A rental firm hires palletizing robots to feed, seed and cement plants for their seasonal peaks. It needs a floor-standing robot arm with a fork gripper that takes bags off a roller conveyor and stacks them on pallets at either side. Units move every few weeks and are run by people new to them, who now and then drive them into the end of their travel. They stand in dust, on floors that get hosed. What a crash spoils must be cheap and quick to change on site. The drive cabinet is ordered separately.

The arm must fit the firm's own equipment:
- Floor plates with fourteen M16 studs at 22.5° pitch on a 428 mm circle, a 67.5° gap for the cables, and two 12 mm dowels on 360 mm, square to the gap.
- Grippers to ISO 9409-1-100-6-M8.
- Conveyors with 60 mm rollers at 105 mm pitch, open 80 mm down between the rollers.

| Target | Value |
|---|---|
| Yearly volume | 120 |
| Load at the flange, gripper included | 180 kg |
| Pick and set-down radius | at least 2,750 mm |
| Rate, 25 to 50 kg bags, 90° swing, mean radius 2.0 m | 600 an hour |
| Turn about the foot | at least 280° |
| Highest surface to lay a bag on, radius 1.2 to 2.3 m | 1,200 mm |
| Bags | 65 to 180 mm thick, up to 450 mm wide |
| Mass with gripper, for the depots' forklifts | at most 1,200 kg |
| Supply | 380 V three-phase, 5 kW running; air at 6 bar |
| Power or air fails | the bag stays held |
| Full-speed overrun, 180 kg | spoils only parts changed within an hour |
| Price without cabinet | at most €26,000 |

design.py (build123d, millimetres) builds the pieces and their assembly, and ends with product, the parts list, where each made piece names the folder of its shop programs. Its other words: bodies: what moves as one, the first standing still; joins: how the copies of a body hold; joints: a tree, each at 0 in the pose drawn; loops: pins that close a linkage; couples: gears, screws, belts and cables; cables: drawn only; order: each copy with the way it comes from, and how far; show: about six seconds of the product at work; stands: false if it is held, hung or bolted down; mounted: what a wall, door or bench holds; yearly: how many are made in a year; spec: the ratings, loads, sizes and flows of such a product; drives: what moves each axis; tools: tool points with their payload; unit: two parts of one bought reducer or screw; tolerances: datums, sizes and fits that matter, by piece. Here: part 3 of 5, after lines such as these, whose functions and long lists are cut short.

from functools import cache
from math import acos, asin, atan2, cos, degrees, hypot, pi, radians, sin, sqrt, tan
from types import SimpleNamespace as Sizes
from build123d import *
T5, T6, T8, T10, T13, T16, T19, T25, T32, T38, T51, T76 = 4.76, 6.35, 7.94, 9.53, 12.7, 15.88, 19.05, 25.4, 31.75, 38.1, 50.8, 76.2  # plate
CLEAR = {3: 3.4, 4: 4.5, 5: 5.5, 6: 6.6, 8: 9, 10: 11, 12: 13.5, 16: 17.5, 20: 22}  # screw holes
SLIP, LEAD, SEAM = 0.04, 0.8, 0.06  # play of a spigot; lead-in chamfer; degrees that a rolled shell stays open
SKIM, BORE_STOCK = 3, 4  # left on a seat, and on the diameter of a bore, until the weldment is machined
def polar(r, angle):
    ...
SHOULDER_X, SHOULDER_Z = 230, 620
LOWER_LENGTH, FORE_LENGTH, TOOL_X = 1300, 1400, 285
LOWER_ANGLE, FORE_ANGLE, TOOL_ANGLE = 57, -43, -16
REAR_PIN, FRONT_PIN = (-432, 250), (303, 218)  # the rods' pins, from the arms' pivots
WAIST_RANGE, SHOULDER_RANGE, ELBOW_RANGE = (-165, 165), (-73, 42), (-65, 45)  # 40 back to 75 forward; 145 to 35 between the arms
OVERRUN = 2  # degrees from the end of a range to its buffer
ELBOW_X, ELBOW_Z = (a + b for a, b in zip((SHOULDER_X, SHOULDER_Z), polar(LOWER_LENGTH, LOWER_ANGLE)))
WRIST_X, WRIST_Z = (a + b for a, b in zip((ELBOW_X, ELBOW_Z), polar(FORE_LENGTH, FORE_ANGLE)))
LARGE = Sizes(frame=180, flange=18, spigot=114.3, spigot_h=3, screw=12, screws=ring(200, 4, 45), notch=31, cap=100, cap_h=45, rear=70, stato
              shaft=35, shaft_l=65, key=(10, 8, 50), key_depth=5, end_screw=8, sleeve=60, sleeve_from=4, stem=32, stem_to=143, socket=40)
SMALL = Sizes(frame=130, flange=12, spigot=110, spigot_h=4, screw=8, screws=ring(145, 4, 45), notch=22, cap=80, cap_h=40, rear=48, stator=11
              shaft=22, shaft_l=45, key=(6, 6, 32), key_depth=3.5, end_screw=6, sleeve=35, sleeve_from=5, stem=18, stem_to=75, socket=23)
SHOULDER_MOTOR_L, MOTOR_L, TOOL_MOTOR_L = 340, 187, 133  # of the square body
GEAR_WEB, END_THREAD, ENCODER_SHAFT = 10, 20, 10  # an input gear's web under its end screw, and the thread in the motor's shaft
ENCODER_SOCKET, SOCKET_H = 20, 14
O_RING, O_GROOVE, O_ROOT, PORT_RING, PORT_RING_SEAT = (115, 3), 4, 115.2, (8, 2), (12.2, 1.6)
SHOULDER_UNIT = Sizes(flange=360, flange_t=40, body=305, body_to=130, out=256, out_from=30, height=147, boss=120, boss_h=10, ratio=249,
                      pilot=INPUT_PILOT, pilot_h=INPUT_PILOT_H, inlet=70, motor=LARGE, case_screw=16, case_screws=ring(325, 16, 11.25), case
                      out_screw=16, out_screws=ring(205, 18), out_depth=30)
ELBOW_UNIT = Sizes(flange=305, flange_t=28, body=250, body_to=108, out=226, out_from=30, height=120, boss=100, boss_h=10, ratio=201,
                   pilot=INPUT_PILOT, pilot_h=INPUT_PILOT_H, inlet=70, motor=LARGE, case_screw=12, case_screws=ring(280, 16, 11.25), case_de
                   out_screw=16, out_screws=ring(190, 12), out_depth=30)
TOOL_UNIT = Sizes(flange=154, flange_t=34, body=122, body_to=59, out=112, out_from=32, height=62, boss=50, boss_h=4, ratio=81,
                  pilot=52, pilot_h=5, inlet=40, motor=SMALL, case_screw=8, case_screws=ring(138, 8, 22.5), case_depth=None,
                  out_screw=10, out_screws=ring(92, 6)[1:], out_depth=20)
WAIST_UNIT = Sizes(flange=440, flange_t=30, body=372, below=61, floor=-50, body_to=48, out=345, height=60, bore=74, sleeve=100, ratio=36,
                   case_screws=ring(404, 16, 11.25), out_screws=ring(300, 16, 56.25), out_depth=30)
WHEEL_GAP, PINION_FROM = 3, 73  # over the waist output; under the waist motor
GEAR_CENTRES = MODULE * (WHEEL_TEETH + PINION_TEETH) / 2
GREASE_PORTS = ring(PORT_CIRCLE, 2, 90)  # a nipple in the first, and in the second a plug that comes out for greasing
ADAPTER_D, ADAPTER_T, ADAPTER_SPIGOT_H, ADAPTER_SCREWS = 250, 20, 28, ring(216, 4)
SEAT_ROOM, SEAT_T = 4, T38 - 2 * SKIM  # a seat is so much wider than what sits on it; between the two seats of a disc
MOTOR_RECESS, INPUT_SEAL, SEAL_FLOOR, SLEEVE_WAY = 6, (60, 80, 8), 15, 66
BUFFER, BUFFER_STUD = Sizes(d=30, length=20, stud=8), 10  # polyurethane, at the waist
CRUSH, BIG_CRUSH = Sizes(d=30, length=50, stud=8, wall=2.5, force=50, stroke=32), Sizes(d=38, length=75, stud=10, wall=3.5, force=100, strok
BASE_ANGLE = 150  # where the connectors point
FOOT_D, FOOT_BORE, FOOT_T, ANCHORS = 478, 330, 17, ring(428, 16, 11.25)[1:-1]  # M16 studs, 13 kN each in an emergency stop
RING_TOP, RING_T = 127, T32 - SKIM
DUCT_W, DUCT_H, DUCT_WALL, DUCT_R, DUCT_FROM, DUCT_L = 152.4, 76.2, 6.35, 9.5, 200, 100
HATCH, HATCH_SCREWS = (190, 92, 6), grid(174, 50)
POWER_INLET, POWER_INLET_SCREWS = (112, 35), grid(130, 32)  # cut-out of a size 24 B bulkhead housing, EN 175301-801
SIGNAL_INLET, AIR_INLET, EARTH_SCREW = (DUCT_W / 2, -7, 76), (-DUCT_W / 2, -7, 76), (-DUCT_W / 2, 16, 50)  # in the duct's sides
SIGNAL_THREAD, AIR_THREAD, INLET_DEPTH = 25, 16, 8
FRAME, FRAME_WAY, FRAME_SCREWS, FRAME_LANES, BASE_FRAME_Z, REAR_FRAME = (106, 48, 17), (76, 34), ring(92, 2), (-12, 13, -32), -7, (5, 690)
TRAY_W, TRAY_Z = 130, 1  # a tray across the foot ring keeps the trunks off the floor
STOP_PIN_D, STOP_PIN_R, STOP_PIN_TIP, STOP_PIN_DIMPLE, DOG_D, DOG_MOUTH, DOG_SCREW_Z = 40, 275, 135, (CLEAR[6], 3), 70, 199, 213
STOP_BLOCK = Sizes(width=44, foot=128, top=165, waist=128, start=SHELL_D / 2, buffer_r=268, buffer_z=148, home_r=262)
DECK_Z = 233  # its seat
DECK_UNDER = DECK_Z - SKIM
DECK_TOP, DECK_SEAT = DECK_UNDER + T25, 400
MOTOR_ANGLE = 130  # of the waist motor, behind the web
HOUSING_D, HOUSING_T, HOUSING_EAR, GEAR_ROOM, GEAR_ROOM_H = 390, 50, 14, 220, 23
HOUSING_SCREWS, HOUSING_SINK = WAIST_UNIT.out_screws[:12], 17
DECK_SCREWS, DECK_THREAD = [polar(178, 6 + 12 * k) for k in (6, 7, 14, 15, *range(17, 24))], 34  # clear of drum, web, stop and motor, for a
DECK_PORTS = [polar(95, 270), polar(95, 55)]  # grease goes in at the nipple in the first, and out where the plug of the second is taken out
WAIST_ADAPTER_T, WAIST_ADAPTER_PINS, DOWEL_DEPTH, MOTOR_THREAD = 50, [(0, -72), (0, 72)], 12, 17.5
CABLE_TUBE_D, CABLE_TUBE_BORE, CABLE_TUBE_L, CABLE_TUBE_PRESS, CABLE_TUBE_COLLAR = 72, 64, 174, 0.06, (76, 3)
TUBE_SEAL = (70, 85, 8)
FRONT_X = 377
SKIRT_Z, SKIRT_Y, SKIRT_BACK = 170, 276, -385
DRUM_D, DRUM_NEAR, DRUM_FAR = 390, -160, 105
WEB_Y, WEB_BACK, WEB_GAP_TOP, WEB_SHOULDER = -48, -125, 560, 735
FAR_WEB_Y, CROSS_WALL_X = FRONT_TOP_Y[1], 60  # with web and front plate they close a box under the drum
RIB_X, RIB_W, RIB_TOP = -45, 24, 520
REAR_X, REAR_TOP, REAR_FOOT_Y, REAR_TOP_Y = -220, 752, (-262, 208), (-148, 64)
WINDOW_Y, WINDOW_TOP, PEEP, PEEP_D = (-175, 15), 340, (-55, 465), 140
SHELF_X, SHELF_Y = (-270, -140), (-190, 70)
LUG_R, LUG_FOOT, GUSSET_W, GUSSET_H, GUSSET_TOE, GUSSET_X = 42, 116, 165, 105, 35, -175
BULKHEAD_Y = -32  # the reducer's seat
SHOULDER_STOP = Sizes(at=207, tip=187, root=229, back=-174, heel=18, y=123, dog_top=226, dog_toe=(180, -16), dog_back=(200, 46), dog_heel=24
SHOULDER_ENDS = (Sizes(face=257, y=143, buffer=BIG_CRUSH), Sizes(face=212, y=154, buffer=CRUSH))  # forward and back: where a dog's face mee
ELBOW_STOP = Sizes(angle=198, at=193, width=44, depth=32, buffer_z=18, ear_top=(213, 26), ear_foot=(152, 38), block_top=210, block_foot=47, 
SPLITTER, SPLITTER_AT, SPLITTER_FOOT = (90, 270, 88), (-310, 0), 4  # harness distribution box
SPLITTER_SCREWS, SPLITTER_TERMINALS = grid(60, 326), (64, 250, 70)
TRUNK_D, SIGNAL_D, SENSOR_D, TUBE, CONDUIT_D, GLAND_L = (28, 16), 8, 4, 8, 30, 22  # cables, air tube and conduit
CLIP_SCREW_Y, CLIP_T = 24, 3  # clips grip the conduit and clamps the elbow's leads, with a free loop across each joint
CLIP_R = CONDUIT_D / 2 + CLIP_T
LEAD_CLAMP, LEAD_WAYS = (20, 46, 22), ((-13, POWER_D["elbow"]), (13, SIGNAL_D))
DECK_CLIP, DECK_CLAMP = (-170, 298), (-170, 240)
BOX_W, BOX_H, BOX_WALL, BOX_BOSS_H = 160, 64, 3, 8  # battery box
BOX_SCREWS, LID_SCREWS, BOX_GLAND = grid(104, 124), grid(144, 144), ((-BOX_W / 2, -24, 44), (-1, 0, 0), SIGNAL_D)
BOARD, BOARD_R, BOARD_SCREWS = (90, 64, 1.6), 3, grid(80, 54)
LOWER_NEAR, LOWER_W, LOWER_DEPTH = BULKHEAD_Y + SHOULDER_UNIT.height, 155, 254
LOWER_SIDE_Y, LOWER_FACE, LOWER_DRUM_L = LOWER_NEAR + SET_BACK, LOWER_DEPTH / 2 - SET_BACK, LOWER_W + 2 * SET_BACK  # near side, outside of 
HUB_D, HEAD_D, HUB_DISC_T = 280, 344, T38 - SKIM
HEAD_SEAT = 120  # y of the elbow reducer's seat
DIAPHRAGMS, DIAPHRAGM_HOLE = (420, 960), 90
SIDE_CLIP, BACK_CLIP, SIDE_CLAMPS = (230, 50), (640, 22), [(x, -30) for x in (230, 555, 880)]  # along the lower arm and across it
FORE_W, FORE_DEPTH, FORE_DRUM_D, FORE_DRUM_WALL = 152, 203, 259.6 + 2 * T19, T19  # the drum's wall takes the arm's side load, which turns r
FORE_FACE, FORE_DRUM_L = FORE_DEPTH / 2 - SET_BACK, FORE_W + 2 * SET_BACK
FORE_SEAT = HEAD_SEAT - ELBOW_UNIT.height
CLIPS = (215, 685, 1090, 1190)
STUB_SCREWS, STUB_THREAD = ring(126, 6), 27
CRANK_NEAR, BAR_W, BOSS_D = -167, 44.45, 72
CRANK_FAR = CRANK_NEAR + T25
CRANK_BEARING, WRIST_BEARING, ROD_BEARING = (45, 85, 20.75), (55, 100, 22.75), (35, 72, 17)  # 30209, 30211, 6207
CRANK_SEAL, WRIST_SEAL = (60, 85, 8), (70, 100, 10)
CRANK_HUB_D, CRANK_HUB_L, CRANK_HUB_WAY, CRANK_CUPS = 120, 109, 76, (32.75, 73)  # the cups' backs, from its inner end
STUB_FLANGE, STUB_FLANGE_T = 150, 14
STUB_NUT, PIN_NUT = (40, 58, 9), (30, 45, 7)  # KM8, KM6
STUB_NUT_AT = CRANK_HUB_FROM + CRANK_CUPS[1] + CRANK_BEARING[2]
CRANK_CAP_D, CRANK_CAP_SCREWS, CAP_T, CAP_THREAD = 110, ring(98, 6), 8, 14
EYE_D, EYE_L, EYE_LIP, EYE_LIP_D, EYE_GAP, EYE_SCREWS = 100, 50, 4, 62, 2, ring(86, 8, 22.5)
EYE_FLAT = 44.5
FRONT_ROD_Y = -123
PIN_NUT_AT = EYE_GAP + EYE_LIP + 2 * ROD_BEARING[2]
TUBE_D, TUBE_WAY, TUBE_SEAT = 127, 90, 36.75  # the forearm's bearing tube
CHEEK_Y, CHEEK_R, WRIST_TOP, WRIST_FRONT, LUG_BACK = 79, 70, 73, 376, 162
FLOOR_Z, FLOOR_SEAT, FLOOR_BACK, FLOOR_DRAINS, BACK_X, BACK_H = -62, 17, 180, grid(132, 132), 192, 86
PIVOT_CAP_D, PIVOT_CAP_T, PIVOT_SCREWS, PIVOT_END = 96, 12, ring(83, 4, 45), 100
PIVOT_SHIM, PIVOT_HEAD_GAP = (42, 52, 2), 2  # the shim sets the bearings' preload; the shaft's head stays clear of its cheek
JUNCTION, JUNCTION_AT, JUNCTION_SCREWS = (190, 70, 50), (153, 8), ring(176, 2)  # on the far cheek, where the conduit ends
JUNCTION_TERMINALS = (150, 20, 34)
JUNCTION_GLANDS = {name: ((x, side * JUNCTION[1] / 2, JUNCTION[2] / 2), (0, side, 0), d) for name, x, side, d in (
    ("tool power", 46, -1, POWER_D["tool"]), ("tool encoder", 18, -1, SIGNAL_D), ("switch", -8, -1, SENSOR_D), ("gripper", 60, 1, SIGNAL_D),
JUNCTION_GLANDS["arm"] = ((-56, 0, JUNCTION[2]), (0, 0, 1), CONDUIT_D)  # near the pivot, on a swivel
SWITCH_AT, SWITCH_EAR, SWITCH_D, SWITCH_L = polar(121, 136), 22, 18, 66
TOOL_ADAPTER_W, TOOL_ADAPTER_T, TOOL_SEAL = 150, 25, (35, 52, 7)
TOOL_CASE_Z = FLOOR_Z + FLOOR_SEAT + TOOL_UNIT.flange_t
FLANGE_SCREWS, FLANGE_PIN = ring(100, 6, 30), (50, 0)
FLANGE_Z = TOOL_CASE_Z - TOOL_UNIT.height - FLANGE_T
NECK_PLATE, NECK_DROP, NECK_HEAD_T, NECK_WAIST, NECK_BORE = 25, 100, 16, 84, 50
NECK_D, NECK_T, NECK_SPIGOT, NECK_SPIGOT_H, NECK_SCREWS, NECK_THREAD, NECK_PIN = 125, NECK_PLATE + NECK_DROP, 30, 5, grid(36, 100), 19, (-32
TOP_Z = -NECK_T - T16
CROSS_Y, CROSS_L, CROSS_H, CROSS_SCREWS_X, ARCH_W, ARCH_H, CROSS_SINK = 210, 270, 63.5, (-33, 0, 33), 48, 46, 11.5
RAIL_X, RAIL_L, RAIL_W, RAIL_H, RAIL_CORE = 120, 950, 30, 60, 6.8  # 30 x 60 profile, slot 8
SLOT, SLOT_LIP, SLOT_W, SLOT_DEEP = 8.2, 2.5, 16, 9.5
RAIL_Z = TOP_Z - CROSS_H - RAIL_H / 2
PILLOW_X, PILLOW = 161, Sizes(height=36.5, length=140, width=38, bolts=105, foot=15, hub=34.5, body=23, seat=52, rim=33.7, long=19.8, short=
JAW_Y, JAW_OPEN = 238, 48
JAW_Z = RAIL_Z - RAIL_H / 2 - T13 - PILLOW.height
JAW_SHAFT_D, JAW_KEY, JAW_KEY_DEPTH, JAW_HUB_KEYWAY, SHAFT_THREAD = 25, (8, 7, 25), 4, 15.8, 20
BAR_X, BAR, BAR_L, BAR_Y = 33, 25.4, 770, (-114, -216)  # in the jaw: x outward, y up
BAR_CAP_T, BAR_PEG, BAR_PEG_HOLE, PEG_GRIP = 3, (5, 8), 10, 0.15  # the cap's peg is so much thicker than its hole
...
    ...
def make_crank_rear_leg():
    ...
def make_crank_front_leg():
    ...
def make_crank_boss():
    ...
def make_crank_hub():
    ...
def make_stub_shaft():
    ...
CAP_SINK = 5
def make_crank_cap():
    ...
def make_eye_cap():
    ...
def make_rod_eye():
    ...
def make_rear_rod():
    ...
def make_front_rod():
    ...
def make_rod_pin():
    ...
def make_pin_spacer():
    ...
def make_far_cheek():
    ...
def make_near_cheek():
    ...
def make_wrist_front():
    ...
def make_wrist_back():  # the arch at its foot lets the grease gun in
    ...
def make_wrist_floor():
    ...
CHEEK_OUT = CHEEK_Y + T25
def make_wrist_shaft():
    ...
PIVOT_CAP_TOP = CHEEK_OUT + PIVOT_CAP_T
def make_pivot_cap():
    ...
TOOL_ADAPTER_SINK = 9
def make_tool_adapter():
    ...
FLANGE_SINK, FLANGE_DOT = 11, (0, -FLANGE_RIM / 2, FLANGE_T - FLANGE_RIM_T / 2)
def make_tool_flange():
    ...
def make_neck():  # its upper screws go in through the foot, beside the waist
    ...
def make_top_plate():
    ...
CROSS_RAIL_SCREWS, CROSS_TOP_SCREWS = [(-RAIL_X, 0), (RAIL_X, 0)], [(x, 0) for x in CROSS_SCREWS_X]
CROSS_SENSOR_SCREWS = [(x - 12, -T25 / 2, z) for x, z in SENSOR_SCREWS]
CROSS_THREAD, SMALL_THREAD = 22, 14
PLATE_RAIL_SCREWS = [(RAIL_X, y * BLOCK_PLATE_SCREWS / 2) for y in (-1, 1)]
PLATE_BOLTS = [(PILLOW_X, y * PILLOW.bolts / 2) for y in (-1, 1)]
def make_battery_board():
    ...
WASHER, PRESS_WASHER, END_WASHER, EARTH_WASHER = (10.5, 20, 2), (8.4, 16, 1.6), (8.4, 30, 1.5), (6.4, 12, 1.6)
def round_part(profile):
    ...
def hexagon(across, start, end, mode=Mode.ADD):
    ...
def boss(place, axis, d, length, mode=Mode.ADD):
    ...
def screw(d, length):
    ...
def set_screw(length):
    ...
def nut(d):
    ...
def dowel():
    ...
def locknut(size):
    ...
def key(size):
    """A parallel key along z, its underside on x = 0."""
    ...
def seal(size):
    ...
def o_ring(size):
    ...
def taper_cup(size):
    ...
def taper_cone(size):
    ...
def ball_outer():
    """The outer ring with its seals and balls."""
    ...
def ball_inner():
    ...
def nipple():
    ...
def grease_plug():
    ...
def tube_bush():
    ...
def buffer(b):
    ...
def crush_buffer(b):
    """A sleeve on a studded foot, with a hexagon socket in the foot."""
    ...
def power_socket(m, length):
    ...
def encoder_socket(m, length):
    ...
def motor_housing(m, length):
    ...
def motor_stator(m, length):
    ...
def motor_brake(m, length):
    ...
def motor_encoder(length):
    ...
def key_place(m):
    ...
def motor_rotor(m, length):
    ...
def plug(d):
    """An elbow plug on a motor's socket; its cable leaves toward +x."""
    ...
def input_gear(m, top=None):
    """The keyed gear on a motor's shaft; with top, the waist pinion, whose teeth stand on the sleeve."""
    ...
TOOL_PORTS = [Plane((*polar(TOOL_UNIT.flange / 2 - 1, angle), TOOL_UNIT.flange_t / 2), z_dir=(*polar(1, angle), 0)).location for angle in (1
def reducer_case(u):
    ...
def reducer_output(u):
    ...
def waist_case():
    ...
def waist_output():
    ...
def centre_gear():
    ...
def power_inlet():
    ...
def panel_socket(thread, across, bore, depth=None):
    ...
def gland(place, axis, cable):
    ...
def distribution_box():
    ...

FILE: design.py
def battery_box():
    with BuildPart() as box:
        with BuildSketch():
            RectangleRounded(BOX_W, BOX_W, 6)
        extrude(amount=BOX_H)
        with BuildSketch(Plane.XY.offset(BOX_WALL)):
            RectangleRounded(BOX_W - 2 * BOX_WALL, BOX_W - 2 * BOX_WALL, 3)
            with Locations(*LID_SCREWS):
                Rectangle(12, 12, mode=Mode.SUBTRACT)
        extrude(amount=BOX_H, mode=Mode.SUBTRACT)
        with Locations(*[(x, y, BOX_WALL) for x, y in BOARD_SCREWS]):
            Cylinder(3.5, BOX_BOSS_H, align=UP)
        gland(*BOX_GLAND)
        holes(BOARD_SCREWS, 3, BOX_WALL + BOX_BOSS_H, BOX_BOSS_H)
        holes(LID_SCREWS, 4, BOX_H, SMALL_THREAD)
        holes(BOX_SCREWS, CLEAR[6])
    return box.part


def battery_lid():
    with BuildPart() as lid:
        with BuildSketch():
            RectangleRounded(BOX_W, BOX_W, 6)
        extrude(amount=BOX_WALL)
        holes(LID_SCREWS, CLEAR[4])
    return lid.part


def junction_box():
    with BuildPart() as box:
        Box(*JUNCTION, align=UP)
        with Locations((0, 0, 3)):
            Box(JUNCTION[0] - 26, JUNCTION[1] - 6, JUNCTION[2] - 6, align=UP, mode=Mode.SUBTRACT)
        Box(*JUNCTION_TERMINALS, align=UP)
        for place, axis, cable in JUNCTION_GLANDS.values():
            gland(place, axis, cable)
        holes(JUNCTION_SCREWS, CLEAR[5])
    return box.part


def cable_frame():
    with BuildPart() as frame:
        with BuildSketch():
            RectangleRounded(*FRAME[:2], 6)
        extrude(amount=FRAME[2])
        for lane, d in zip(FRAME_LANES, (*TRUNK_D, TUBE)):
            holes([(lane, 0)], d)
        holes(FRAME_SCREWS, CLEAR[5])
    return frame.part


def lead_clamp():
    with BuildPart() as clamp:
        Box(*LEAD_CLAMP, align=UP)
        for y, d in LEAD_WAYS:
            cross_holes([(0, y, LEAD_CLAMP[2] / 2)], Axis.X, d, LEAD_CLAMP[0])
        Hole(CLEAR[6] / 2)
    return clamp.part


def limit_switch():
    """Its face is on z = 0, flush with the inside of the cheek."""
    return round_part([(0, 0), (SWITCH_D, 0), (SWITCH_D, SWITCH_L - 14), (12, SWITCH_L - 12), (12, SWITCH_L), (0, SWITCH_L)])


def p_clip():
    with BuildPart() as clip:
        with BuildSketch(Plane.XZ):
            with Locations((0, CLIP_R)):
                Circle(CLIP_R)
                Circle(CLIP_R - CLIP_T, mode=Mode.SUBTRACT)
            Rectangle(CLIP_SCREW_Y + 8, CLIP_T, align=(Align.MIN, Align.MIN))
        extrude(amount=7.5, both=True)
        holes([(CLIP_SCREW_Y, 0)], 6.4, 0, CLIP_T)
    return clip.part


# ---------------------------------------------------------------- gripper
def slot_nut():
    with BuildPart() as tee:
        with BuildSketch(Plane.XZ):
            Polygon((-7.5, -SLOT_LIP), (-7.5, -5), (-5.2, -8), (5.2, -8), (7.5, -5), (7.5, -SLOT_LIP), align=None)
        extrude(amount=9, both=True)
        Hole(4)
    return tee.part


def pillow_block():
    p = PILLOW
    with BuildPart() as housing:
        with BuildSketch():
            RectangleRounded(p.width, p.length, 11)
        extrude(amount=p.foot)
        with BuildSketch(Plane.YZ):
            with Locations((0, p.height)):
                Circle(p.hub)
            Polygon((-p.hub - 4, p.foot), (p.hub + 4, p.foot), (p.hub, p.height), (-p.hub, p.height), align=None)
        extrude(amount=p.body / 2, both=True)
        for side in (-1, 1):
            boss((side * 8.5, 0, p.height), (side, 0, 0), p.seat, p.body, Mode.SUBTRACT)
        cross_holes([(0, 0, p.height)], Axis.X, p.rim + 0.1, p.width)
        holes([(0, y) for _, y in PLATE_BOLTS], 13)
    return housing.part


PILLOW_GRUB = Pos(0, 0, PILLOW.long - 5) * Rot(0, -90, 0)


def pillow_ring():
    with BuildPart() as inner:
        with Locations((0, 0, -PILLOW.short)):
            add(bush(JAW_SHAFT_D, PILLOW.rim, PILLOW.short + PILLOW.long))
        boss(PILLOW_GRUB.position, (-1, 0, 0), 6, PILLOW.rim, Mode.SUBTRACT)
    return inner.part


SENSOR_SLOT, PORT_DEPTH, CYLINDER_THREAD = (5, 4), 10, 16


def cylinder_ports(c):
    return [Plane((c.port_x, c.width / 2, z), x_dir=(0, 0, 1), z_dir=(0, 1, 0)).location for z in (-c.cap / 2, c.cap / 2 - c.body)]


def cylinder_bores(c):
    boss((0, 0, -c.cap), (0, 0, -1), c.bore, c.body - 2 * c.cap, Mode.SUBTRACT)
    holes([(0, 0)], c.rod + 0.1, 0, c.cap + 1)
    for z in (0, -c.body):
        holes(c.screws, 8, z, CYLINDER_THREAD)
    cross_holes([port.position for port in cylinder_ports(c)], Axis.Y, c.port, PORT_DEPTH)


def cylinder_barrel(c):
    with BuildPart() as barrel:
        with BuildSketch(Plane.XY, Plane.XY.offset(c.cap - c.body)):
            RectangleRounded(c.width, c.width, 7)
        extrude(amount=-c.cap)
        with BuildSketch(Plane.XY.offset(-c.cap)):
            RectangleRounded(c.width - 3, c.width - 3, 9)
            with PolarLocations(c.width / 2 - 1.5, 4):
                Rectangle(2 * SENSOR_SLOT[1], SENSOR_SLOT[0], mode=Mode.SUBTRACT)
        extrude(amount=2 * c.cap - c.body)
        boss((0, 0, 0), (0, 0, 1), c.collar - 0.1, c.collar_h)
        boss((0, 0, -c.body), (0, 0, -1), c.collar - 0.1, c.rear_h)
        boss((c.width / 2, 0, c.cap / 2 - c.body), (1, 0, 0), *c.latch_boss)
        with BuildSketch(Plane.XY.offset(TRUNNION_AT)):
            RectangleRounded(TRUNNION_W, TRUNNION_H, 9)
        extrude(amount=TRUNNION_T / 2, both=True)
        for side in (-1, 1):
            boss((side * TRUNNION_W / 2, 0, TRUNNION_AT), (side, 0, 0), TRUNNION_PIN - SLIP, TRUNNION_L)
        cylinder_bores(c)
    return barrel.part


def piston(c):
    """The half section of a piston that is drawn in, as far as its rod."""
    back, front = c.cap - c.body + 0.1, -c.cap - c.stroke - 0.1
    return [(0, back), (c.bore - 0.1, back), (c.bore - 0.1, front), (c.rod, front)]


def cylinder_rod(c):
    tip = c.shoulder + c.thread_l
    return round_part([*piston(c), (c.rod, c.shoulder), (c.thread, c.shoulder), (c.thread, tip - 1), (c.thread - 2, tip), (0, tip)])


def guided_body(c):
    with BuildPart() as body:
        with BuildSketch():
            RectangleRounded(c.length, c.width, 3)
            with GridLocations(c.bore / 2, c.width, 2, 2):
                Rectangle(SENSOR_SLOT[0], SENSOR_SLOT[1], mode=Mode.SUBTRACT)
        extrude(amount=-c.body)
        holes(c.guides, c.guide + 0.1)
        cylinder_bores(c)
    return body.part


def guided_rod(c):
    """Piston and rod, and the two guide rods that the end plate ties to them."""
    with BuildPart() as slide:
        revolve(section([*piston(c), (c.rod, c.gap), (0, c.gap)]), Axis.Z)
        with Locations((0, 0, c.gap)):
            Box(*c.plate, align=UP)
        for x, y in c.guides:
            boss((x, y, c.gap), (0, 0, -1), c.guide, c.gap + c.body + c.tail)
        holes(c.plate_screws, 8, c.gap, c.plate[2])
    return slide.part


def clevis():
    with BuildPart() as fork:
        with BuildSketch(Plane.YZ):
            with Locations((0, CLEVIS_L)):
                Circle(CLEVIS / 2)
            Rectangle(CLEVIS, CLEVIS_L, align=(Align.CENTER, Align.MIN))
        extrude(amount=CLEVIS / 2, both=True)
        with Locations((0, 0, CLEVIS_L)):
            Box(CLEVIS / 2 + 0.3, CLEVIS, 2 * CLEVIS, mode=Mode.SUBTRACT)
        cross_holes([(0, 0, CLEVIS_L)], Axis.X, CLEVIS_PIN, CLEVIS)
        holes([(0, 0)], CYLINDER.thread, 0, CLEVIS_L - CLEVIS)
    return fork.part


CIRCLIP = (15.2, 22, 1)


def clevis_pin():
    d, half = CLEVIS_PIN - SLIP, CLEVIS / 2
    return round_part([(0, -half - 3), (22, -half - 3), (22, -half), (d, -half), (d, half + 0.1), (CIRCLIP[0], half + 0.1), (CIRCLIP[0], half + 1.2), (d, half + 1.2), (d, half + 3), (d - 2, half + 4), (0, half + 4)])


def circlip():
    with BuildPart() as clip:
        add(bush(*CIRCLIP))
        Box(CIRCLIP[1], 2, CIRCLIP[2], align=(Align.MIN, Align.CENTER, Align.MIN), mode=Mode.SUBTRACT)
    return clip.part


def fitting(thread, across, ways=(1,), knob=False):
    """A push-in elbow, or with two ways a tee, for 8 mm tube; a regulator has a knob."""
    with BuildPart() as push_in:
        Cylinder(thread / 2, FITTING_THREAD, align=DOWN)
        hexagon(across, 0, 5)
        Cylinder(6.5, FITTING_H, align=UP)
        boss((-FITTING_REACH if len(ways) > 1 else -8, 0, FITTING_H), (1, 0, 0), 14, FITTING_REACH + (FITTING_REACH if len(ways) > 1 else 8))
        if knob:
            boss((0, 0, FITTING_H), (0, 0, 1), 10, 7 + FITTING_KNOB)
        holes([(0, 0)], 5, 0, FITTING_H)
        for way in ways:
            boss((-way, 0, FITTING_H), (way, 0, 0), TUBE, FITTING_REACH + 1, Mode.SUBTRACT)
    return push_in.part


VALVE_PORTS = [Plane((x, side * VALVE.tall / 2, VALVE.thick / 2), x_dir=(0, 0, 1), z_dir=(0, side, 0)).location for x, side in (*[(x, 1) for x in VALVE.outlets], (0, -1))]


def valve_body():
    v = VALVE
    with BuildPart() as body:
        Box(v.length, v.tall, v.thick, align=UP)
        for x in v.exhausts:  # throttles with silencers
            boss((x, -v.tall / 2, v.thick / 2), (0, -1, 0), 12, 8)
        cross_holes([port.position for port in VALVE_PORTS], Axis.Y, v.port, FITTING_THREAD + 1)
        holes(v.screws, 4.3)
    return body.part


VALVE_LEAD = Plane((-VALVE.length / 2 - VALVE.pilot - VALVE.coil / 2, VALVE.tall / 2 + 24, VALVE.thick), z_dir=(0, 0, 1)).location


def valve_coil():
    v = VALVE
    with BuildPart() as coil:
        with Locations((-v.length / 2, 0, 0.3)):
            Box(v.pilot + v.coil, v.tall - 1, v.thick - 0.6, align=(Align.MAX, Align.CENTER, Align.MIN))
        with Locations((VALVE_LEAD.position.X, 0, 1)):  # its plug
            Box(v.coil - 1, VALVE_LEAD.position.Y + 8, v.thick - 1, align=(Align.CENTER, Align.MIN, Align.MIN))
        chamfer(coil.edges().filter_by(Axis.Z).group_by(Axis.X)[0].sort_by(Axis.Y)[0], 2)
    return coil.part


SENSOR, REED_L = (21, 32, 11), 26
SENSOR_HOLES = [(-7, z - sum(z for _, z in SENSOR_SCREWS) / 2) for _, z in SENSOR_SCREWS]


def light_sensor():
    with BuildPart() as sensor:
        Box(*SENSOR, align=UP)
        holes(SENSOR_HOLES, 3.2)
    return sensor.part


def reed_switch():
    with BuildPart() as switch:
        Box(SENSOR_SLOT[1] + 1, SENSOR_SLOT[0], REED_L, align=(Align.MIN, Align.CENTER, Align.CENTER))
    return switch.part

def line_clamp():
    with BuildPart() as clamp:
        with Locations((0, sum(LINE_CLAMP_WAYS) / 3)):
            Box(*LINE_CLAMP, align=UP)
        cross_holes([(0, y, LINE_CLAMP[2] / 2) for y in LINE_CLAMP_WAYS], Axis.X, TUBE, LINE_CLAMP[0])
        Hole(CLEAR[4] / 2)
    return clamp.part


def holding_valve():
    width, length, height = HOLDER
    with BuildPart() as valve:
        Box(width, length, height, align=UP)
        with Locations((width / 2, 0)):
            Box(HOLDER_FOOT[0], length - 10, HOLDER_FOOT[1], align=(Align.MAX, Align.CENTER, Align.MIN))
        boss((0, 8, height), (0, 0, 1), 8, 3)
        cross_holes([(0, 0, height / 2)], Axis.Y, TUBE, length)
        holes(HOLDER_SCREWS, CLEAR[4])
    return valve.part


def cable_tie(width, height, radius):
    with BuildPart() as tie:
        add(box_tube(width + 2 * TIE_T, height + 2 * TIE_T, TIE_T, radius + TIE_T, TIE_W))
        with Locations((width / 2 + TIE_T / 2, 0, TIE_W / 2)):
            Box(TIE_HEAD_SIZE[0], TIE_HEAD_SIZE[2], TIE_HEAD_SIZE[1], align=(Align.MIN, Align.CENTER, Align.CENTER))
    return tie.part


def bar_cap():
    with BuildPart() as cap:
        with BuildSketch():
            RectangleRounded(BAR, BAR, 2)
        extrude(amount=BAR_CAP_T)
        Cylinder((BAR_PEG[0] + PEG_GRIP) / 2, BAR_PEG[1], align=DOWN)
    return cap.part


IO_PORTS = [(0, 11 * (k - 3.5)) for k in range(8)]


def io_block():
    with BuildPart() as block:
        Box(*IO_BLOCK, align=UP)
        with Locations(*[(x + 8 * (-1) ** k, y, IO_BLOCK[2]) for k, (x, y) in enumerate(IO_PORTS)]):
            Cylinder(5, 4, align=UP)
        holes(IO_BLOCK_SCREWS, CLEAR[4])
    return block.part


# ================================================================ where everything stands
def level(at, y, turn=0):
    """A frame at a pivot, with x along the arm and z across it."""
    return Pos(at[0], y, at[1]) * Rot(0, -turn, 0)


def near(at, y, turn=0):
    return level(at, y, turn) * Rot(90, 0, 0)


def far(at, y, turn=0):
    return level(at, y, turn) * Rot(-90, 0, 0)


def across(x):
    return Pos(x, 0, 0) * Plane.YZ.location


def spots(frame, points, z=0.0, flip=False):
    return [frame * Pos(x, y, z) * Rot(180 * flip, 0, 0) for x, y in points]


def pin_at(pivot, pin):
    return pivot[0] + pin[0], pivot[1] + pin[1]


def flanks(frame, half):
    """The two buffers of a tooth."""
    return [frame * Pos(0, side * half) * Rot(-90 * side, 0, 0) for side in (-1, 1)]


FLIP, CENTRE = Rot(180, 0, 0), [(0, 0)]
SHOULDER, ELBOW, WRIST = (SHOULDER_X, SHOULDER_Z), (ELBOW_X, ELBOW_Z), (WRIST_X, WRIST_Z)
BASE, HUB = Rot(0, 0, BASE_ANGLE), Rot(0, 0, MOTOR_ANGLE)
DUCT = BASE * Pos(0, 0, FOOT_T + DUCT_H / 2) * across(DUCT_FROM)
PANEL = DUCT * Pos(0, 0, DUCT_L + T8)
SIGNAL_SOCKET, AIR_SOCKET, EARTH = (DUCT * Plane(place, z_dir=(place[0], 0, 0)).location for place in (SIGNAL_INLET, AIR_INLET, EARTH_SCREW))
FRAMES = [DUCT * Pos(0, BASE_FRAME_Z), across(REAR_X - T16) * Pos(*REAR_FRAME) * FLIP]
STOP_BLOCK_FRAME, WAIST_DOG = BASE * across(STOP_BLOCK.start), BASE * Rot(0, 0, 180) * Pos(STOP_PIN_R, 0, DOG_MOUTH)
STOP_PIN_SCREW = WAIST_DOG * Pos(STOP_PIN_SEAT[0] - STOP_PIN_DIMPLE[1] + 16, 0, DOG_SCREW[2]) * Rot(0, 90, 0)
CABLE_TUBE_TOP = HUB * Pos(0, 0, DECK_Z + CABLE_TUBE_COLLAR[1])
SKIRT_MID = (DECK_UNDER + SKIRT_Z) / 2
ELBOW_DOG = far(ELBOW, FORE_W / 2, ELBOW_STOP.angle) * Pos(ELBOW_STOP.at, 0)
SHOULDER_FACES = [side(SHOULDER, end.y, end.face) for side, end in zip((near, far), SHOULDER_ENDS)]
SHOULDER_DOGS = [face * Rot(0, 0, abs(limit) + OVERRUN) * Pos(0, 0, -T38 / 2) for face, limit in zip(SHOULDER_FACES, SHOULDER_RANGE[::-1])]
STOP_POSTS = [near(ELBOW, ELBOW_STOP.block_y + T76, ELBOW_STOP.angle - ELBOW_RANGE[0] + OVERRUN), far(ELBOW, ELBOW_STOP.block_y, ELBOW_STOP.angle - ELBOW_RANGE[1] - OVERRUN)]
BUFFERS = flanks(BASE * Pos(STOP_BLOCK.buffer_r, 0, STOP_BLOCK.buffer_z), STOP_BLOCK.width / 2)
SHOULDER_BUFFER, BACK_BUFFER = (face * Pos(SHOULDER_STOP.at, -end.buffer.length) * Rot(-90, 0, 0) for face, end in zip(SHOULDER_FACES, SHOULDER_ENDS))
CRUSH_BUFFERS = [BACK_BUFFER, *flanks(ELBOW_DOG * Pos(0, 0, ELBOW_STOP.buffer_z), ELBOW_STOP.width / 2)]
SPLITTER_BOX = Pos(*SPLITTER_AT, DECK_TOP)
BATTERY_BOX = across(REAR_X - T16) * Pos(*PEEP) * Rot(0, 180, 0)
LOWER, FORE = level(SHOULDER, LOWER_SIDE_Y + LOWER_W / 2, LOWER_ANGLE), level(ELBOW, 0, FORE_ANGLE)
LOWER_SIDE = far(SHOULDER, LOWER_SIDE_Y + LOWER_W, LOWER_ANGLE)
CLIP_PLACES = [*[FORE * Pos(x, 0, FORE_FACE) * Rot(0, 0, 90) for x in CLIPS], Pos(*DECK_CLIP, DECK_TOP) * Rot(0, 0, -90),
               LOWER_SIDE * Pos(SIDE_CLIP[0], -SIDE_CLIP[1]) * Rot(0, 0, 90), LOWER * Pos(*BACK_CLIP, LOWER_FACE) * Rot(0, 0, -90)]
CLAMP_PLACES = [Pos(*DECK_CLAMP, DECK_TOP) * Rot(0, 0, 180), *[LOWER_SIDE * Pos(x, -y) * Rot(0, 0, 180) for x, y in SIDE_CLAMPS]]
HEAD_FRAME = Pos(WRIST_X, 0, WRIST_Z)
JUNCTION_BOX, SWITCH = (far(WRIST, y) * Pos(x, -z) for (x, z), y in ((JUNCTION_AT, CHEEK_OUT), (SWITCH_AT, CHEEK_Y)))
BEARING_TUBE = near(WRIST, FORE_W / 2, FORE_ANGLE)

WAIST_SEAT, WAIST_OUT = BASE * Pos(0, 0, RING_TOP), HUB * Pos(0, 0, RING_TOP)
SHOULDER_SEAT, SHOULDER_OUT = far(SHOULDER, BULKHEAD_Y), far(SHOULDER, BULKHEAD_Y, LOWER_ANGLE)
ELBOW_SEAT, ELBOW_OUT = near(ELBOW, HEAD_SEAT, LOWER_ANGLE + 90), near(ELBOW, HEAD_SEAT, FORE_ANGLE)
TOOL_SEAT = HEAD_FRAME * Pos(TOOL_X, 0, TOOL_CASE_Z) * FLIP
TOOL_OUT = TOOL_SEAT * Rot(0, 0, -TOOL_ANGLE)
ADAPTERS, SEAT_BACKS = ([seat * Pos(0, 0, z) for seat in (SHOULDER_SEAT, ELBOW_SEAT)] for z in (-SEAT_T, SKIM - T38))
NIPPLES, GREASE_PLUGS = ([Pos(*DECK_PORTS[k], DECK_Z), *[back * Pos(*GREASE_PORTS[k]) * FLIP for back in SEAT_BACKS], TOOL_SEAT * TOOL_PORTS[k]] for k in range(2))
NIPPLES.append(BEARING_TUBE * Pos(*TUBE_PORT) * Rot(0, 90, 0))
WAIST_MOTOR = HUB * Pos(GEAR_CENTRES, 0, DECK_Z + WAIST_ADAPTER_T) * Rot(0, 180, 0)
SHOULDER_MOTOR, ELBOW_MOTOR = ADAPTERS[0] * Pos(0, 0, -ADAPTER_T) * Rot(0, 0, 90), ADAPTERS[1] * Pos(0, 0, -ADAPTER_T)
TOOL_MOTOR = TOOL_SEAT * Pos(0, 0, -TOOL_ADAPTER_T) * Rot(0, 0, 180)
WAIST_HOUSING = WAIST_MOTOR * Rot(0, 0, 90)  # sockets outward
LARGE_MOTORS = (WAIST_MOTOR, SHOULDER_MOTOR, ELBOW_MOTOR)
# each motor, and how its plugs are turned
MOTORS = ((WAIST_HOUSING, LARGE, MOTOR_L, (60, 60)), (SHOULDER_MOTOR, LARGE, SHOULDER_MOTOR_L, (0, 0)), (ELBOW_MOTOR, LARGE, MOTOR_L, (180, 180)), (TOOL_MOTOR, SMALL, TOOL_MOTOR_L, (0, 0)))
POWER_PLUGS, ENCODER_PLUGS = ([place * socket(m, length) * Rot(0, 0, turns[k]) for place, m, length, turns in MOTORS] for k, socket in enumerate((power_socket, encoder_socket)))

FORE_BULKHEAD, STUB_FRAME = far(ELBOW, FORE_SEAT, FORE_ANGLE), near(ELBOW, FORE_SEAT - SEAT_T, FORE_ANGLE)
CRANK_HUB = near(ELBOW, CRANK_NEAR + CRANK_HUB_L)
CRANK_BEARINGS = [CRANK_HUB * Pos(0, 0, CRANK_CUPS[0]) * FLIP, CRANK_HUB * Pos(0, 0, CRANK_CUPS[1])]
WRIST_BEARINGS = [near(WRIST, TUBE_SEAT - FORE_W / 2), far(WRIST, FORE_W / 2 - TUBE_SEAT)]
PINS = [near(pin_at(SHOULDER, REAR_PIN), CRANK_NEAR, LOWER_ANGLE), near(pin_at(ELBOW, REAR_PIN), CRANK_NEAR, LOWER_ANGLE + 180),
        far(pin_at(ELBOW, FRONT_PIN), CRANK_FAR, FORE_ANGLE), near(pin_at(WRIST, FRONT_PIN), -CHEEK_OUT, FORE_ANGLE + 180)]
ROD_BEARINGS = [pin * Pos(0, 0, EYE_GAP + EYE_LIP + k * ROD_BEARING[2]) for pin in PINS for k in range(2)]

TOOL = HEAD_FRAME * Pos(TOOL_X, 0, FLANGE_Z) * Rot(0, 0, TOOL_ANGLE)
HALVES = [TOOL, TOOL * Rot(0, 0, 180)]  # the gripper's two halves are alike
CROSS_BARS = [half * Pos(0, -CROSS_Y, TOP_Z - CROSS_H) * Rot(0, 0, 180) for half in HALVES]
BLOCK_PLATES = [half * Pos(0, -JAW_Y, RAIL_Z - RAIL_H / 2 - T13) * Rot(0, 0, turn) for half in HALVES for turn in (0, 180)]
PILLOWS = [place * Pos(PILLOW_X, 0) * FLIP for place in BLOCK_PLATES]
PILLOW_RINGS = [place * Pos(0, 0, PILLOW.height) * Rot(0, 90, 0) for place in PILLOWS]
JAWS = [half * Plane((0, -JAW_Y, JAW_Z), x_dir=(0, *polar(1, 180 - JAW_OPEN)), z_dir=(-1, 0, 0)).location for half in HALVES]
JAW_OUTWARD = Rot(0, 90, 0)
TRUNNIONS = [half * Pos(0, TRUNNION_Y, RAIL_Z) for half in HALVES]
JAW_CYLINDERS = [place * Rot(CYLINDER_SLOPE - 90, 0, 0) * Rot(0, 0, 180) * Pos(0, 0, -TRUNNION_AT) for place in TRUNNIONS]
CLEVISES = [place * Pos(0, 0, CYLINDER.stroke + CYLINDER.shoulder + ROD_NUT) for place in JAW_CYLINDERS]
CLEVIS_PINS = [place * Pos(0, 0, CLEVIS_L) * Rot(0, 90, 0) for place in CLEVISES]
TRUNNION_BLOCKS = [place * Rot(0, 0, turn) * across(RAIL_W / 2 - RAIL_X) for place in TRUNNIONS for turn in (0, 180)]
PRESS_FRAME = TOOL * Pos(0, 0, TOP_Z - PRESS.body) * Rot(0, 180, 0)
PRESS_BAR = PRESS_FRAME * Pos(0, 0, PRESS.gap + PRESS.plate[2])
VALVES = [bar * Plane((VALVE_AT[0], T25 / 2, VALVE_AT[1]), x_dir=(-1, 0, 0), z_dir=(0, 1, 0)).location for bar in CROSS_BARS]
SENSORS = [bar * near((CROSS_SENSOR_SCREWS[0][0] - SENSOR_HOLES[0][0], SENSOR_SCREWS[0][1] - SENSOR_HOLES[0][1]), -T25 / 2) for bar in CROSS_BARS]
PISTON_SHUT = -(CYLINDER.body + CYLINDER.stroke) / 2  # its middle; a reed switch sits over each end of its travel
REEDS = [place * Rot(0, 0, 90) * Pos(CYLINDER.width / 2 - 1.5 - SENSOR_SLOT[1], 0, z) for place in JAW_CYLINDERS for z in (PISTON_SHUT + CYLINDER.stroke, PISTON_SHUT)]
HOLDER_FRAME = TOOL * Pos(*HOLDER_AT, -NECK_T)
RAIL_TIE, TUBE_TIE = (TOOL * Pos(*place) * Rot(90, 0, 0) for place in ((RAIL_X, TIE_Y, RAIL_Z + SENSOR_D / 2), TUBE_TIE_AT))
LINE_CLAMP_FRAME = TOOL * Pos(*LINE_CLAMP_AT, -NECK_T)
SUPPLY_FITTINGS = [valve * VALVE_PORTS[2] * Rot(0, 0, 90) for valve in VALVES]
IO_FRAME = TOOL * Pos(0, IO_BLOCK_Y, TOP_Z) * FLIP
# the ports of the jaw cylinders, then of the press cylinder, and how their elbows are turned
ELBOWS = [place * port * Rot(0, 0, turn) for place, c, turns in zip([*JAW_CYLINDERS, PRESS_FRAME], (CYLINDER, CYLINDER, PRESS), ((0, 0), (0, 150), (180, -90)))
          for port, turn in zip(cylinder_ports(c), turns)]
VALVE_ELBOWS = [VALVES[1] * port * Rot(0, 0, 180) for port in VALVE_PORTS[:2]]
SLOT_NUTS = [*[place * Rot(0, 0, 180) for bar in CROSS_BARS for place in spots(bar, CROSS_RAIL_SCREWS)], *[place for base in BLOCK_PLATES for place in spots(base, PLATE_RAIL_SCREWS, T13, True)],
             *[place * Rot(0, 0, 90) for block in TRUNNION_BLOCKS for place in spots(block, TRUNNION_SCREWS)]]


def in_jaw(x, rows, stations, turn=JAW_OUTWARD):
    return [jaw * Pos(x, y, z) * turn for jaw in JAWS for y in rows for z in stations]


if __name__ == "__main__":
    assembly = Compound(children=[
        # base
        BASE * make_foot_ring(),  # Foot ring-1
        BASE * Pos(0, 0, TRAY_Z) * make_cable_tray(),  # Cable tray-1
        BASE * Pos(0, 0, FOOT_T) * make_base_shell(),  # Base shell-1
        BASE * Pos(0, 0, RING_TOP - RING_T) * make_top_ring(),  # Top ring-1
        DUCT * make_connector_duct(),  # Connector duct-1
        DUCT * Pos(0, 0, -T6) * make_duct_wall(),  # Duct wall-1
        DUCT * Pos(0, 0, DUCT_L) * make_connector_flange(),  # Connector flange-1
        PANEL * make_connector_plate(),  # Connector plate-1
        *[place * screw(6, 16) for place in spots(PANEL, HATCH_SCREWS, T6)],  # Hatch screw
        STOP_BLOCK_FRAME * make_waist_stop_block(),  # Waist stop block-1
        PANEL * Pos(0, 0, T6) * power_inlet(),  # Power inlet-1
        *[place * screw(4, 10) for place in spots(PANEL, POWER_INLET_SCREWS, T6 + 4)],  # Inlet screw
        SIGNAL_SOCKET * panel_socket(SIGNAL_THREAD, 27, 19, 14),  # Signal inlet-1
        AIR_SOCKET * panel_socket(AIR_THREAD, 19, TUBE),  # Air inlet-1
        EARTH * bush(*EARTH_WASHER),  # Earth washer-1
        EARTH * Pos(0, 0, EARTH_WASHER[2]) * screw(6, 10),  # Earth screw-1
        *[place * cable_frame() for place in FRAMES],  # Cable frame
        *[place * screw(5, 25) for frame in FRAMES for place in spots(frame, FRAME_SCREWS, FRAME[2])],  # Cable frame screw
        # waist
        WAIST_SEAT * waist_case(),  # Waist reducer case-1
        WAIST_OUT * waist_output(),  # Waist reducer output-1
        WAIST_OUT * Rot(0, 0, 180) * centre_gear(),  # Waist centre gear-1
        WAIST_SEAT * Pos(0, 0, -WAIST_UNIT.below) * seal(TUBE_SEAL),  # Tube seal-1
        *[place * screw(16, 55) for place in spots(WAIST_SEAT, WAIST_UNIT.case_screws, WAIST_UNIT.flange_t)],  # Waist case screw
        HUB * Pos(0, 0, DECK_Z - HOUSING_T) * make_gear_housing(),  # Gear housing-1
        *[place * screw(16, 55) for place in spots(HUB, HOUSING_SCREWS, DECK_Z - HOUSING_SINK)],  # Gear housing screw
        CABLE_TUBE_TOP * FLIP * make_cable_tube(),  # Cable tube-1
        *[place * tube_bush() for place in (CABLE_TUBE_TOP, CABLE_TUBE_TOP * Pos(0, 0, -CABLE_TUBE_L) * FLIP)],  # Tube bush
        HUB * Pos(GEAR_CENTRES, 0, DECK_Z) * make_waist_adapter(),  # Waist adapter-1
        *[place * dowel() for place in (*spots(HUB, HOUSING_PINS[:2] + [(GEAR_CENTRES + x, y) for x, y in WAIST_ADAPTER_PINS], DECK_Z - 10),
                                        TOOL * Pos(*FLANGE_PIN, -10), TOOL * Pos(*NECK_PIN, -NECK_T - 10))],  # Dowel
        *[place * screw(16, 50) for place in spots(Pos(), DECK_SCREWS, DECK_TOP)],  # Deck screw
        WAIST_HOUSING * motor_housing(LARGE, MOTOR_L),  # Waist motor housing-1
        WAIST_MOTOR * motor_stator(LARGE, MOTOR_L),  # Waist motor stator-1
        WAIST_MOTOR * motor_rotor(LARGE, MOTOR_L),  # Waist motor rotor-1
        WAIST_MOTOR * motor_brake(LARGE, MOTOR_L),  # Waist motor brake-1
        WAIST_MOTOR * motor_encoder(MOTOR_L),  # Waist motor encoder-1
        WAIST_MOTOR * input_gear(LARGE, PINION_FROM),  # Waist pinion-1
        *[place * screw(12, 80) for place in spots(WAIST_MOTOR, LARGE.screws, -LARGE.flange, True)],  # Waist motor screw
        # turntable
        Pos(0, 0, DECK_UNDER) * make_deck(),  # Deck-1
        *[near((SKIRT_BACK, SKIRT_MID), y) * make_side_skirt() for y in (T10 - SKIRT_Y, SKIRT_Y)],  # Side skirt
        across(SKIRT_BACK) * Pos(T10 - SKIRT_Y, SKIRT_MID) * make_rear_skirt(),  # Rear skirt-1
        across(FRONT_X) * make_front_plate(),  # Front plate-1
        near((0, 0), WEB_Y) * make_web(),  # Web-1
        near((0, 0), FAR_WEB_Y) * make_far_web(),  # Far web-1
        across(CROSS_WALL_X) * make_cross_wall(),  # Cross wall-1
        across(RIB_X) * Pos(WEB_Y - T16 - RIB_W / 2, DECK_TOP) * Rot(0, 0, 90) * make_web_rib(),  # Web rib-1
        across(REAR_X - T16) * make_rear_plate(),  # Rear plate-1
        Pos(SHELF_X[0], sum(SHELF_Y) / 2, REAR_TOP) * make_shelf(),  # Shelf-1
        near(pin_at(SHOULDER, REAR_PIN), CRANK_FAR) * make_rod_lug(),  # Rod lug-1
        across(GUSSET_X) * Pos(CRANK_FAR, REAR_TOP + T19) * make_lug_gusset(),  # Lug gusset-1
        near(SHOULDER, DRUM_FAR, -90) * make_shoulder_drum(),  # Shoulder drum-1
        SHOULDER_SEAT * make_shoulder_bulkhead(),  # Shoulder bulkhead-1
        WAIST_DOG * make_waist_dog(),  # Waist dog-1
        WAIST_DOG * Pos(0, 0, STOP_PIN_TIP - DOG_MOUTH) * make_stop_pin(),  # Stop pin-1
        STOP_PIN_SCREW * set_screw(16),  # Stop pin screw-1
        near(SHOULDER, SHOULDER_STOP.y + T51) * make_stop_stand(),  # Stop stand-1
        *[place * buffer(BUFFER) for place in BUFFERS],  # Buffer
        SHOULDER_BUFFER * crush_buffer(BIG_CRUSH),  # Shoulder buffer-1
        *[place * crush_buffer(CRUSH) for place in CRUSH_BUFFERS],  # Crush buffer
        SPLITTER_BOX * distribution_box(),  # Distribution box-1
        *[place * screw(6, 16) for place in spots(SPLITTER_BOX, SPLITTER_SCREWS, SPLITTER_FOOT) + spots(BATTERY_BOX, BOX_SCREWS, BOX_WALL)],  # Box screw
        BATTERY_BOX * battery_box(),  # Battery box-1
        BATTERY_BOX * Pos(0, 0, BOX_WALL + BOX_BOSS_H) * make_battery_board(),  # Battery board-1
        *[place * screw(3, 8) for place in spots(BATTERY_BOX, BOARD_SCREWS, BOX_WALL + BOX_BOSS_H + BOARD[2])],  # Board screw
        BATTERY_BOX * Pos(0, 0, BOX_H) * battery_lid(),  # Battery box lid-1
        *[place * screw(4, 10) for place in spots(BATTERY_BOX, LID_SCREWS, BOX_H + BOX_WALL)],  # Lid screw
        # shoulder and elbow
        SHOULDER_SEAT * reducer_case(SHOULDER_UNIT),  # Shoulder reducer case-1
        SHOULDER_OUT * reducer_output(SHOULDER_UNIT),  # Shoulder reducer output-1
        SHOULDER_MOTOR * input_gear(LARGE),  # Shoulder input gear-1
        *[place * screw(16, 60) for place in spots(SEAT_BACKS[0], SHOULDER_UNIT.case_screws, flip=True)],  # Shoulder case screw
        *[place * screw(16, 60) for place in spots(SHOULDER_OUT, SHOULDER_UNIT.out_screws, SHOULDER_UNIT.height + HUB_DISC_T)],  # Hub screw
        SHOULDER_MOTOR * motor_housing(LARGE, SHOULDER_MOTOR_L),  # Shoulder motor housing-1
        SHOULDER_MOTOR * motor_stator(LARGE, SHOULDER_MOTOR_L),  # Shoulder motor stator-1
        SHOULDER_MOTOR * motor_rotor(LARGE, SHOULDER_MOTOR_L),  # Shoulder motor rotor-1
        SHOULDER_MOTOR * motor_brake(LARGE, SHOULDER_MOTOR_L),  # Shoulder motor brake-1
        SHOULDER_MOTOR * motor_encoder(SHOULDER_MOTOR_L),  # Shoulder motor encoder-1
        ELBOW_SEAT * reducer_case(ELBOW_UNIT),  # Elbow reducer case-1
        ELBOW_OUT * reducer_output(ELBOW_UNIT),  # Elbow reducer output-1
        ELBOW_MOTOR * input_gear(LARGE),  # Elbow input gear-1
        *[place * screw(12, 55) for place in spots(SEAT_BACKS[1], ELBOW_UNIT.case_screws, flip=True)],  # Elbow case screw
        *[place * screw(16, 60) for place in spots(STUB_FRAME, ELBOW_UNIT.out_screws, SKIM)],  # Forearm screw
        ELBOW_MOTOR * motor_housing(LARGE, MOTOR_L),  # Elbow motor housing-1
        ELBOW_MOTOR * motor_stator(LARGE, MOTOR_L),  # Elbow motor stator-1
        ELBOW_MOTOR * motor_rotor(LARGE, MOTOR_L),  # Elbow motor rotor-1
        ELBOW_MOTOR * motor_brake(LARGE, MOTOR_L),  # Elbow motor brake-1
        ELBOW_MOTOR * motor_encoder(MOTOR_L),  # Elbow motor encoder-1
        *[place * make_motor_adapter() for place in ADAPTERS],  # Motor adapter
        *[place * Pos(0, 0, O_GROOVE_AT + O_GROOVE / 2) * o_ring(O_RING) for place in ADAPTERS],  # Adapter O-ring
        *[place * o_ring(PORT_RING) for seat in (SHOULDER_SEAT, ELBOW_SEAT) for place in spots(seat, GREASE_PORTS, PORT_RING_SEAT[1] / 2)],  # Port O-ring
        *[place * screw(10, 45) for adapter in ADAPTERS for place in spots(adapter, ADAPTER_SCREWS, -ADAPTER_T, True)],  # Adapter screw
        *[place * screw(12, 35) for motor in LARGE_MOTORS[1:] for place in spots(motor, LARGE.screws, -LARGE.flange, True)],  # Motor screw
        *[motor * Pos(0, 0, SEAL_FLOOR - INPUT_SEAL[2]) * seal(INPUT_SEAL) for motor in LARGE_MOTORS],  # Input seal
        *[motor * key_place(LARGE) * key(LARGE.key) for motor in LARGE_MOTORS],  # Motor key
        *[motor * Pos(0, 0, LARGE.shaft_l + GEAR_WEB) * screw(8, 25) for motor in LARGE_MOTORS],  # Input gear screw
        *[place * nipple() for place in NIPPLES],  # Grease nipple
        *[place * grease_plug() for place in GREASE_PLUGS],  # Grease plug
        *[place * plug(LARGE.socket) for place in POWER_PLUGS[:3]],  # Power plug
        POWER_PLUGS[3] * plug(SMALL.socket),  # Tool power plug-1
        *[place * plug(ENCODER_SOCKET) for place in ENCODER_PLUGS],  # Encoder plug
        # lower arm
        near(SHOULDER, LOWER_SIDE_Y + T10, LOWER_ANGLE) * make_lower_arm_side(),  # Lower arm side-1
        near(SHOULDER, LOWER_SIDE_Y + LOWER_W, LOWER_ANGLE) * make_lower_arm_far_side(),  # Lower arm far side-1

        LOWER * Pos(LOWER_FLANGE[0], 0, -LOWER_FACE) * make_lower_arm_front(),  # Lower arm front-1
        LOWER * Pos(LOWER_FLANGE[0], 0, LOWER_FACE - T10) * make_lower_arm_back(),  # Lower arm back-1
        *[LOWER * across(x) * make_lower_arm_diaphragm() for x in DIAPHRAGMS],  # Lower arm diaphragm
        far(SHOULDER, LOWER_NEAR, LOWER_ANGLE) * make_hub_drum(),  # Hub drum-1
        far(SHOULDER, LOWER_NEAR, LOWER_ANGLE) * make_hub_disc(),  # Hub disc-1
        far(ELBOW, LOWER_NEAR, LOWER_ANGLE + 180) * make_head_drum(),  # Head drum-1
        ELBOW_SEAT * make_head_disc(),  # Head disc-1
        *[place * make_shoulder_dog() for place in SHOULDER_DOGS],  # Shoulder dog
        *[place * make_stop_post() for place in STOP_POSTS],  # Stop post
        *[place * lead_clamp() for place in CLAMP_PLACES],  # Lead clamp
        *[place * Pos(0, 0, LEAD_CLAMP[2]) * screw(6, 30) for place in CLAMP_PLACES],  # Lead clamp screw
        # forearm
        *[near(ELBOW, y, FORE_ANGLE) * make_forearm_side() for y in (T8 - FORE_W / 2, FORE_W / 2)],  # Forearm side
        FORE * Pos(FORE_FLANGE[0], 0, FORE_FACE - T8) * make_forearm_top(),  # Forearm top-1
        FORE * Pos(FORE_FLANGE[0], 0, -FORE_FACE) * make_forearm_bottom(),  # Forearm bottom-1
        *[FORE * across(x) * make_forearm_diaphragm() for x in DIAPHRAGMS],  # Forearm diaphragm
        near(WRIST, FORE_W / 2 - T8, FORE_ANGLE + 90) * make_forearm_nose(),  # Forearm nose-1
        BEARING_TUBE * make_bearing_tube(),  # Bearing tube-1
        near(ELBOW, FORE_DRUM_L / 2, FORE_ANGLE) * make_forearm_drum(),  # Forearm drum-1
        FORE_BULKHEAD * make_forearm_bulkhead(),  # Forearm bulkhead-1
        near(ELBOW, FORE_W / 2, ELBOW_STOP.angle) * make_elbow_ear(),  # Elbow ear-1
        ELBOW_DOG * make_elbow_dog(),  # Elbow dog-1
        *[place * p_clip() for place in CLIP_PLACES],  # Conduit clip
        *[place * Pos(CLIP_SCREW_Y, 0, CLIP_T) * screw(6, 10) for place in CLIP_PLACES],  # Clip screw
        STUB_FRAME * make_stub_shaft(),  # Stub shaft-1
        *[place * screw(10, 35) for place in spots(STUB_FRAME, STUB_SCREWS, STUB_FLANGE_T)],  # Stub screw
        STUB_FRAME * Pos(0, 0, STUB_NUT_AT) * locknut(STUB_NUT),  # Stub locknut-1
        # crank and rods
        near(ELBOW, CRANK_FAR) * make_crank_top_bar(),  # Crank top bar-1
        near(ELBOW, CRANK_FAR) * make_crank_rear_leg(),  # Crank rear leg-1
        near(ELBOW, CRANK_FAR) * make_crank_front_leg(),  # Crank front leg-1
        *[near(pin_at(ELBOW, pin), CRANK_FAR) * make_crank_boss() for pin in (REAR_PIN, FRONT_PIN)],  # Crank boss
        CRANK_HUB * make_crank_hub(),  # Crank hub-1
        *[place * taper_cup(CRANK_BEARING) for place in CRANK_BEARINGS],  # Crank bearing cup
        *[place * taper_cone(CRANK_BEARING) for place in CRANK_BEARINGS],  # Crank bearing cone
        CRANK_HUB * seal(CRANK_SEAL),  # Crank seal-1
        CRANK_HUB * Pos(0, 0, CRANK_HUB_L) * make_crank_cap(),  # Crank cap-1
        *[place * screw(5, 12) for place in spots(CRANK_HUB, CRANK_CAP_SCREWS, CRANK_HUB_L + CAP_T - CAP_SINK)],  # Crank cap screw
        level(pin_at(SHOULDER, REAR_PIN), CRANK_NEAR - EYE_GAP - EYE_L / 2, LOWER_ANGLE) * Pos(EYE_FLAT, 0) * Rot(0, 90, 0) * make_rear_rod(),  # Rear rod-1
        level(pin_at(ELBOW, FRONT_PIN), FRONT_ROD_Y, FORE_ANGLE) * Pos(EYE_FLAT, 0) * Rot(0, 90, 0) * make_front_rod(),  # Front rod-1
        *[pin * Pos(0, 0, EYE_GAP) * make_rod_eye() for pin in PINS],  # Rod eye
        *[pin * Pos(0, 0, EYE_GAP + EYE_L) * make_eye_cap() for pin in PINS],  # Eye cap
        *[place * screw(5, 12) for pin in PINS for place in spots(pin, EYE_SCREWS, EYE_GAP + EYE_L + CAP_T - CAP_SINK)],  # Eye cap screw
        *[place * ball_outer() for place in ROD_BEARINGS],  # Rod bearing outer ring
        *[place * ball_inner() for place in ROD_BEARINGS],  # Rod bearing inner ring
        *[pin * make_rod_pin() for pin in PINS],  # Rod pin
        *[pin * make_pin_spacer() for pin in PINS],  # Pin spacer
        *[pin * Pos(0, 0, PIN_NUT_AT) * locknut(PIN_NUT) for pin in PINS],  # Pin locknut
        # wrist
        near(WRIST, -CHEEK_Y) * make_near_cheek(),  # Near cheek-1
        near(WRIST, CHEEK_OUT) * make_far_cheek(),  # Far cheek-1
        HEAD_FRAME * across(WRIST_FRONT - T10) * make_wrist_front(),  # Wrist front-1
        HEAD_FRAME * across(BACK_X) * Pos(0, FLOOR_Z + T19) * Rot(0, 0, 90) * make_wrist_back(),  # Wrist back-1
        HEAD_FRAME * Pos(TOOL_X, 0, FLOOR_Z) * make_wrist_floor(),  # Wrist floor-1
        *[place * taper_cup(WRIST_BEARING) for place in WRIST_BEARINGS],  # Wrist bearing cup
        *[place * taper_cone(WRIST_BEARING) for place in WRIST_BEARINGS],  # Wrist bearing cone
        *[place * Pos(0, 0, TUBE_SEAT - WRIST_SEAL[2]) * seal(WRIST_SEAL) for place in WRIST_BEARINGS],  # Wrist seal
        far(WRIST, 0) * make_wrist_shaft(),  # Wrist shaft-1
        far(WRIST, 0) * make_pivot_cap(),  # Pivot cap-1
        far(WRIST, PIVOT_END) * bush(*PIVOT_SHIM),  # Pivot shim-1
        far(WRIST, PIVOT_CAP_TOP) * screw(16, 40),  # Pivot screw-1
        *[place * screw(6, 25) for place in spots(far(WRIST, PIVOT_CAP_TOP), PIVOT_SCREWS)],  # Pivot cap screw
        JUNCTION_BOX * junction_box(),  # Junction box-1
        *[place * screw(5, 60) for place in spots(JUNCTION_BOX, JUNCTION_SCREWS, JUNCTION[2])],  # Junction box screw
        SWITCH * limit_switch(),  # Limit switch-1
        SWITCH * Pos(0, 0, T25) * nut(SWITCH_D),  # Switch nut-1
        TOOL_SEAT * reducer_case(TOOL_UNIT),  # Tool reducer case-1
        TOOL_OUT * reducer_output(TOOL_UNIT),  # Tool reducer output-1
        TOOL_MOTOR * input_gear(SMALL),  # Tool input gear-1
        TOOL_SEAT * FLIP * make_tool_adapter(),  # Tool adapter-1
        *[place * screw(8, 65) for place in spots(TOOL_SEAT, TOOL_UNIT.case_screws, TOOL_ADAPTER_SINK - TOOL_ADAPTER_T, True)],  # Tool case screw
        TOOL_MOTOR * Pos(0, 0, MOTOR_RECESS + 1) * seal(TOOL_SEAL),  # Tool seal-1
        TOOL_MOTOR * motor_housing(SMALL, TOOL_MOTOR_L),  # Tool motor housing-1
        TOOL_MOTOR * motor_stator(SMALL, TOOL_MOTOR_L),  # Tool motor stator-1
        TOOL_MOTOR * motor_rotor(SMALL, TOOL_MOTOR_L),  # Tool motor rotor-1
        TOOL_MOTOR * motor_brake(SMALL, TOOL_MOTOR_L),  # Tool motor brake-1
        TOOL_MOTOR * motor_encoder(TOOL_MOTOR_L),  # Tool motor encoder-1
        TOOL_MOTOR * key_place(SMALL) * key(SMALL.key),  # Tool motor key-1
        TOOL_MOTOR * Pos(0, 0, SMALL.shaft_l + GEAR_WEB) * screw(6, 25),  # Tool gear screw-1
        *[place * screw(8, 30) for place in spots(TOOL_MOTOR, SMALL.screws, -SMALL.flange, True)],  # Tool motor screw
        TOOL * make_tool_flange(),  # Tool flange-1
        *[place * screw(10, 25) for place in spots(TOOL, TOOL_UNIT.out_screws, FLANGE_SINK, True)],  # Flange screw
        # gripper frame
        TOOL * make_neck(),  # Neck-1
        *[place * screw(8, 30) for place in spots(TOOL, FLANGE_SCREWS, -NECK_HEAD_T, True)],  # Neck screw
        TOOL * Pos(0, 0, TOP_Z) * make_top_plate(),  # Top plate-1
        *[place * bush(*WASHER) for place in spots(TOOL, NECK_SCREWS, TOP_Z, True)],  # Top plate washer
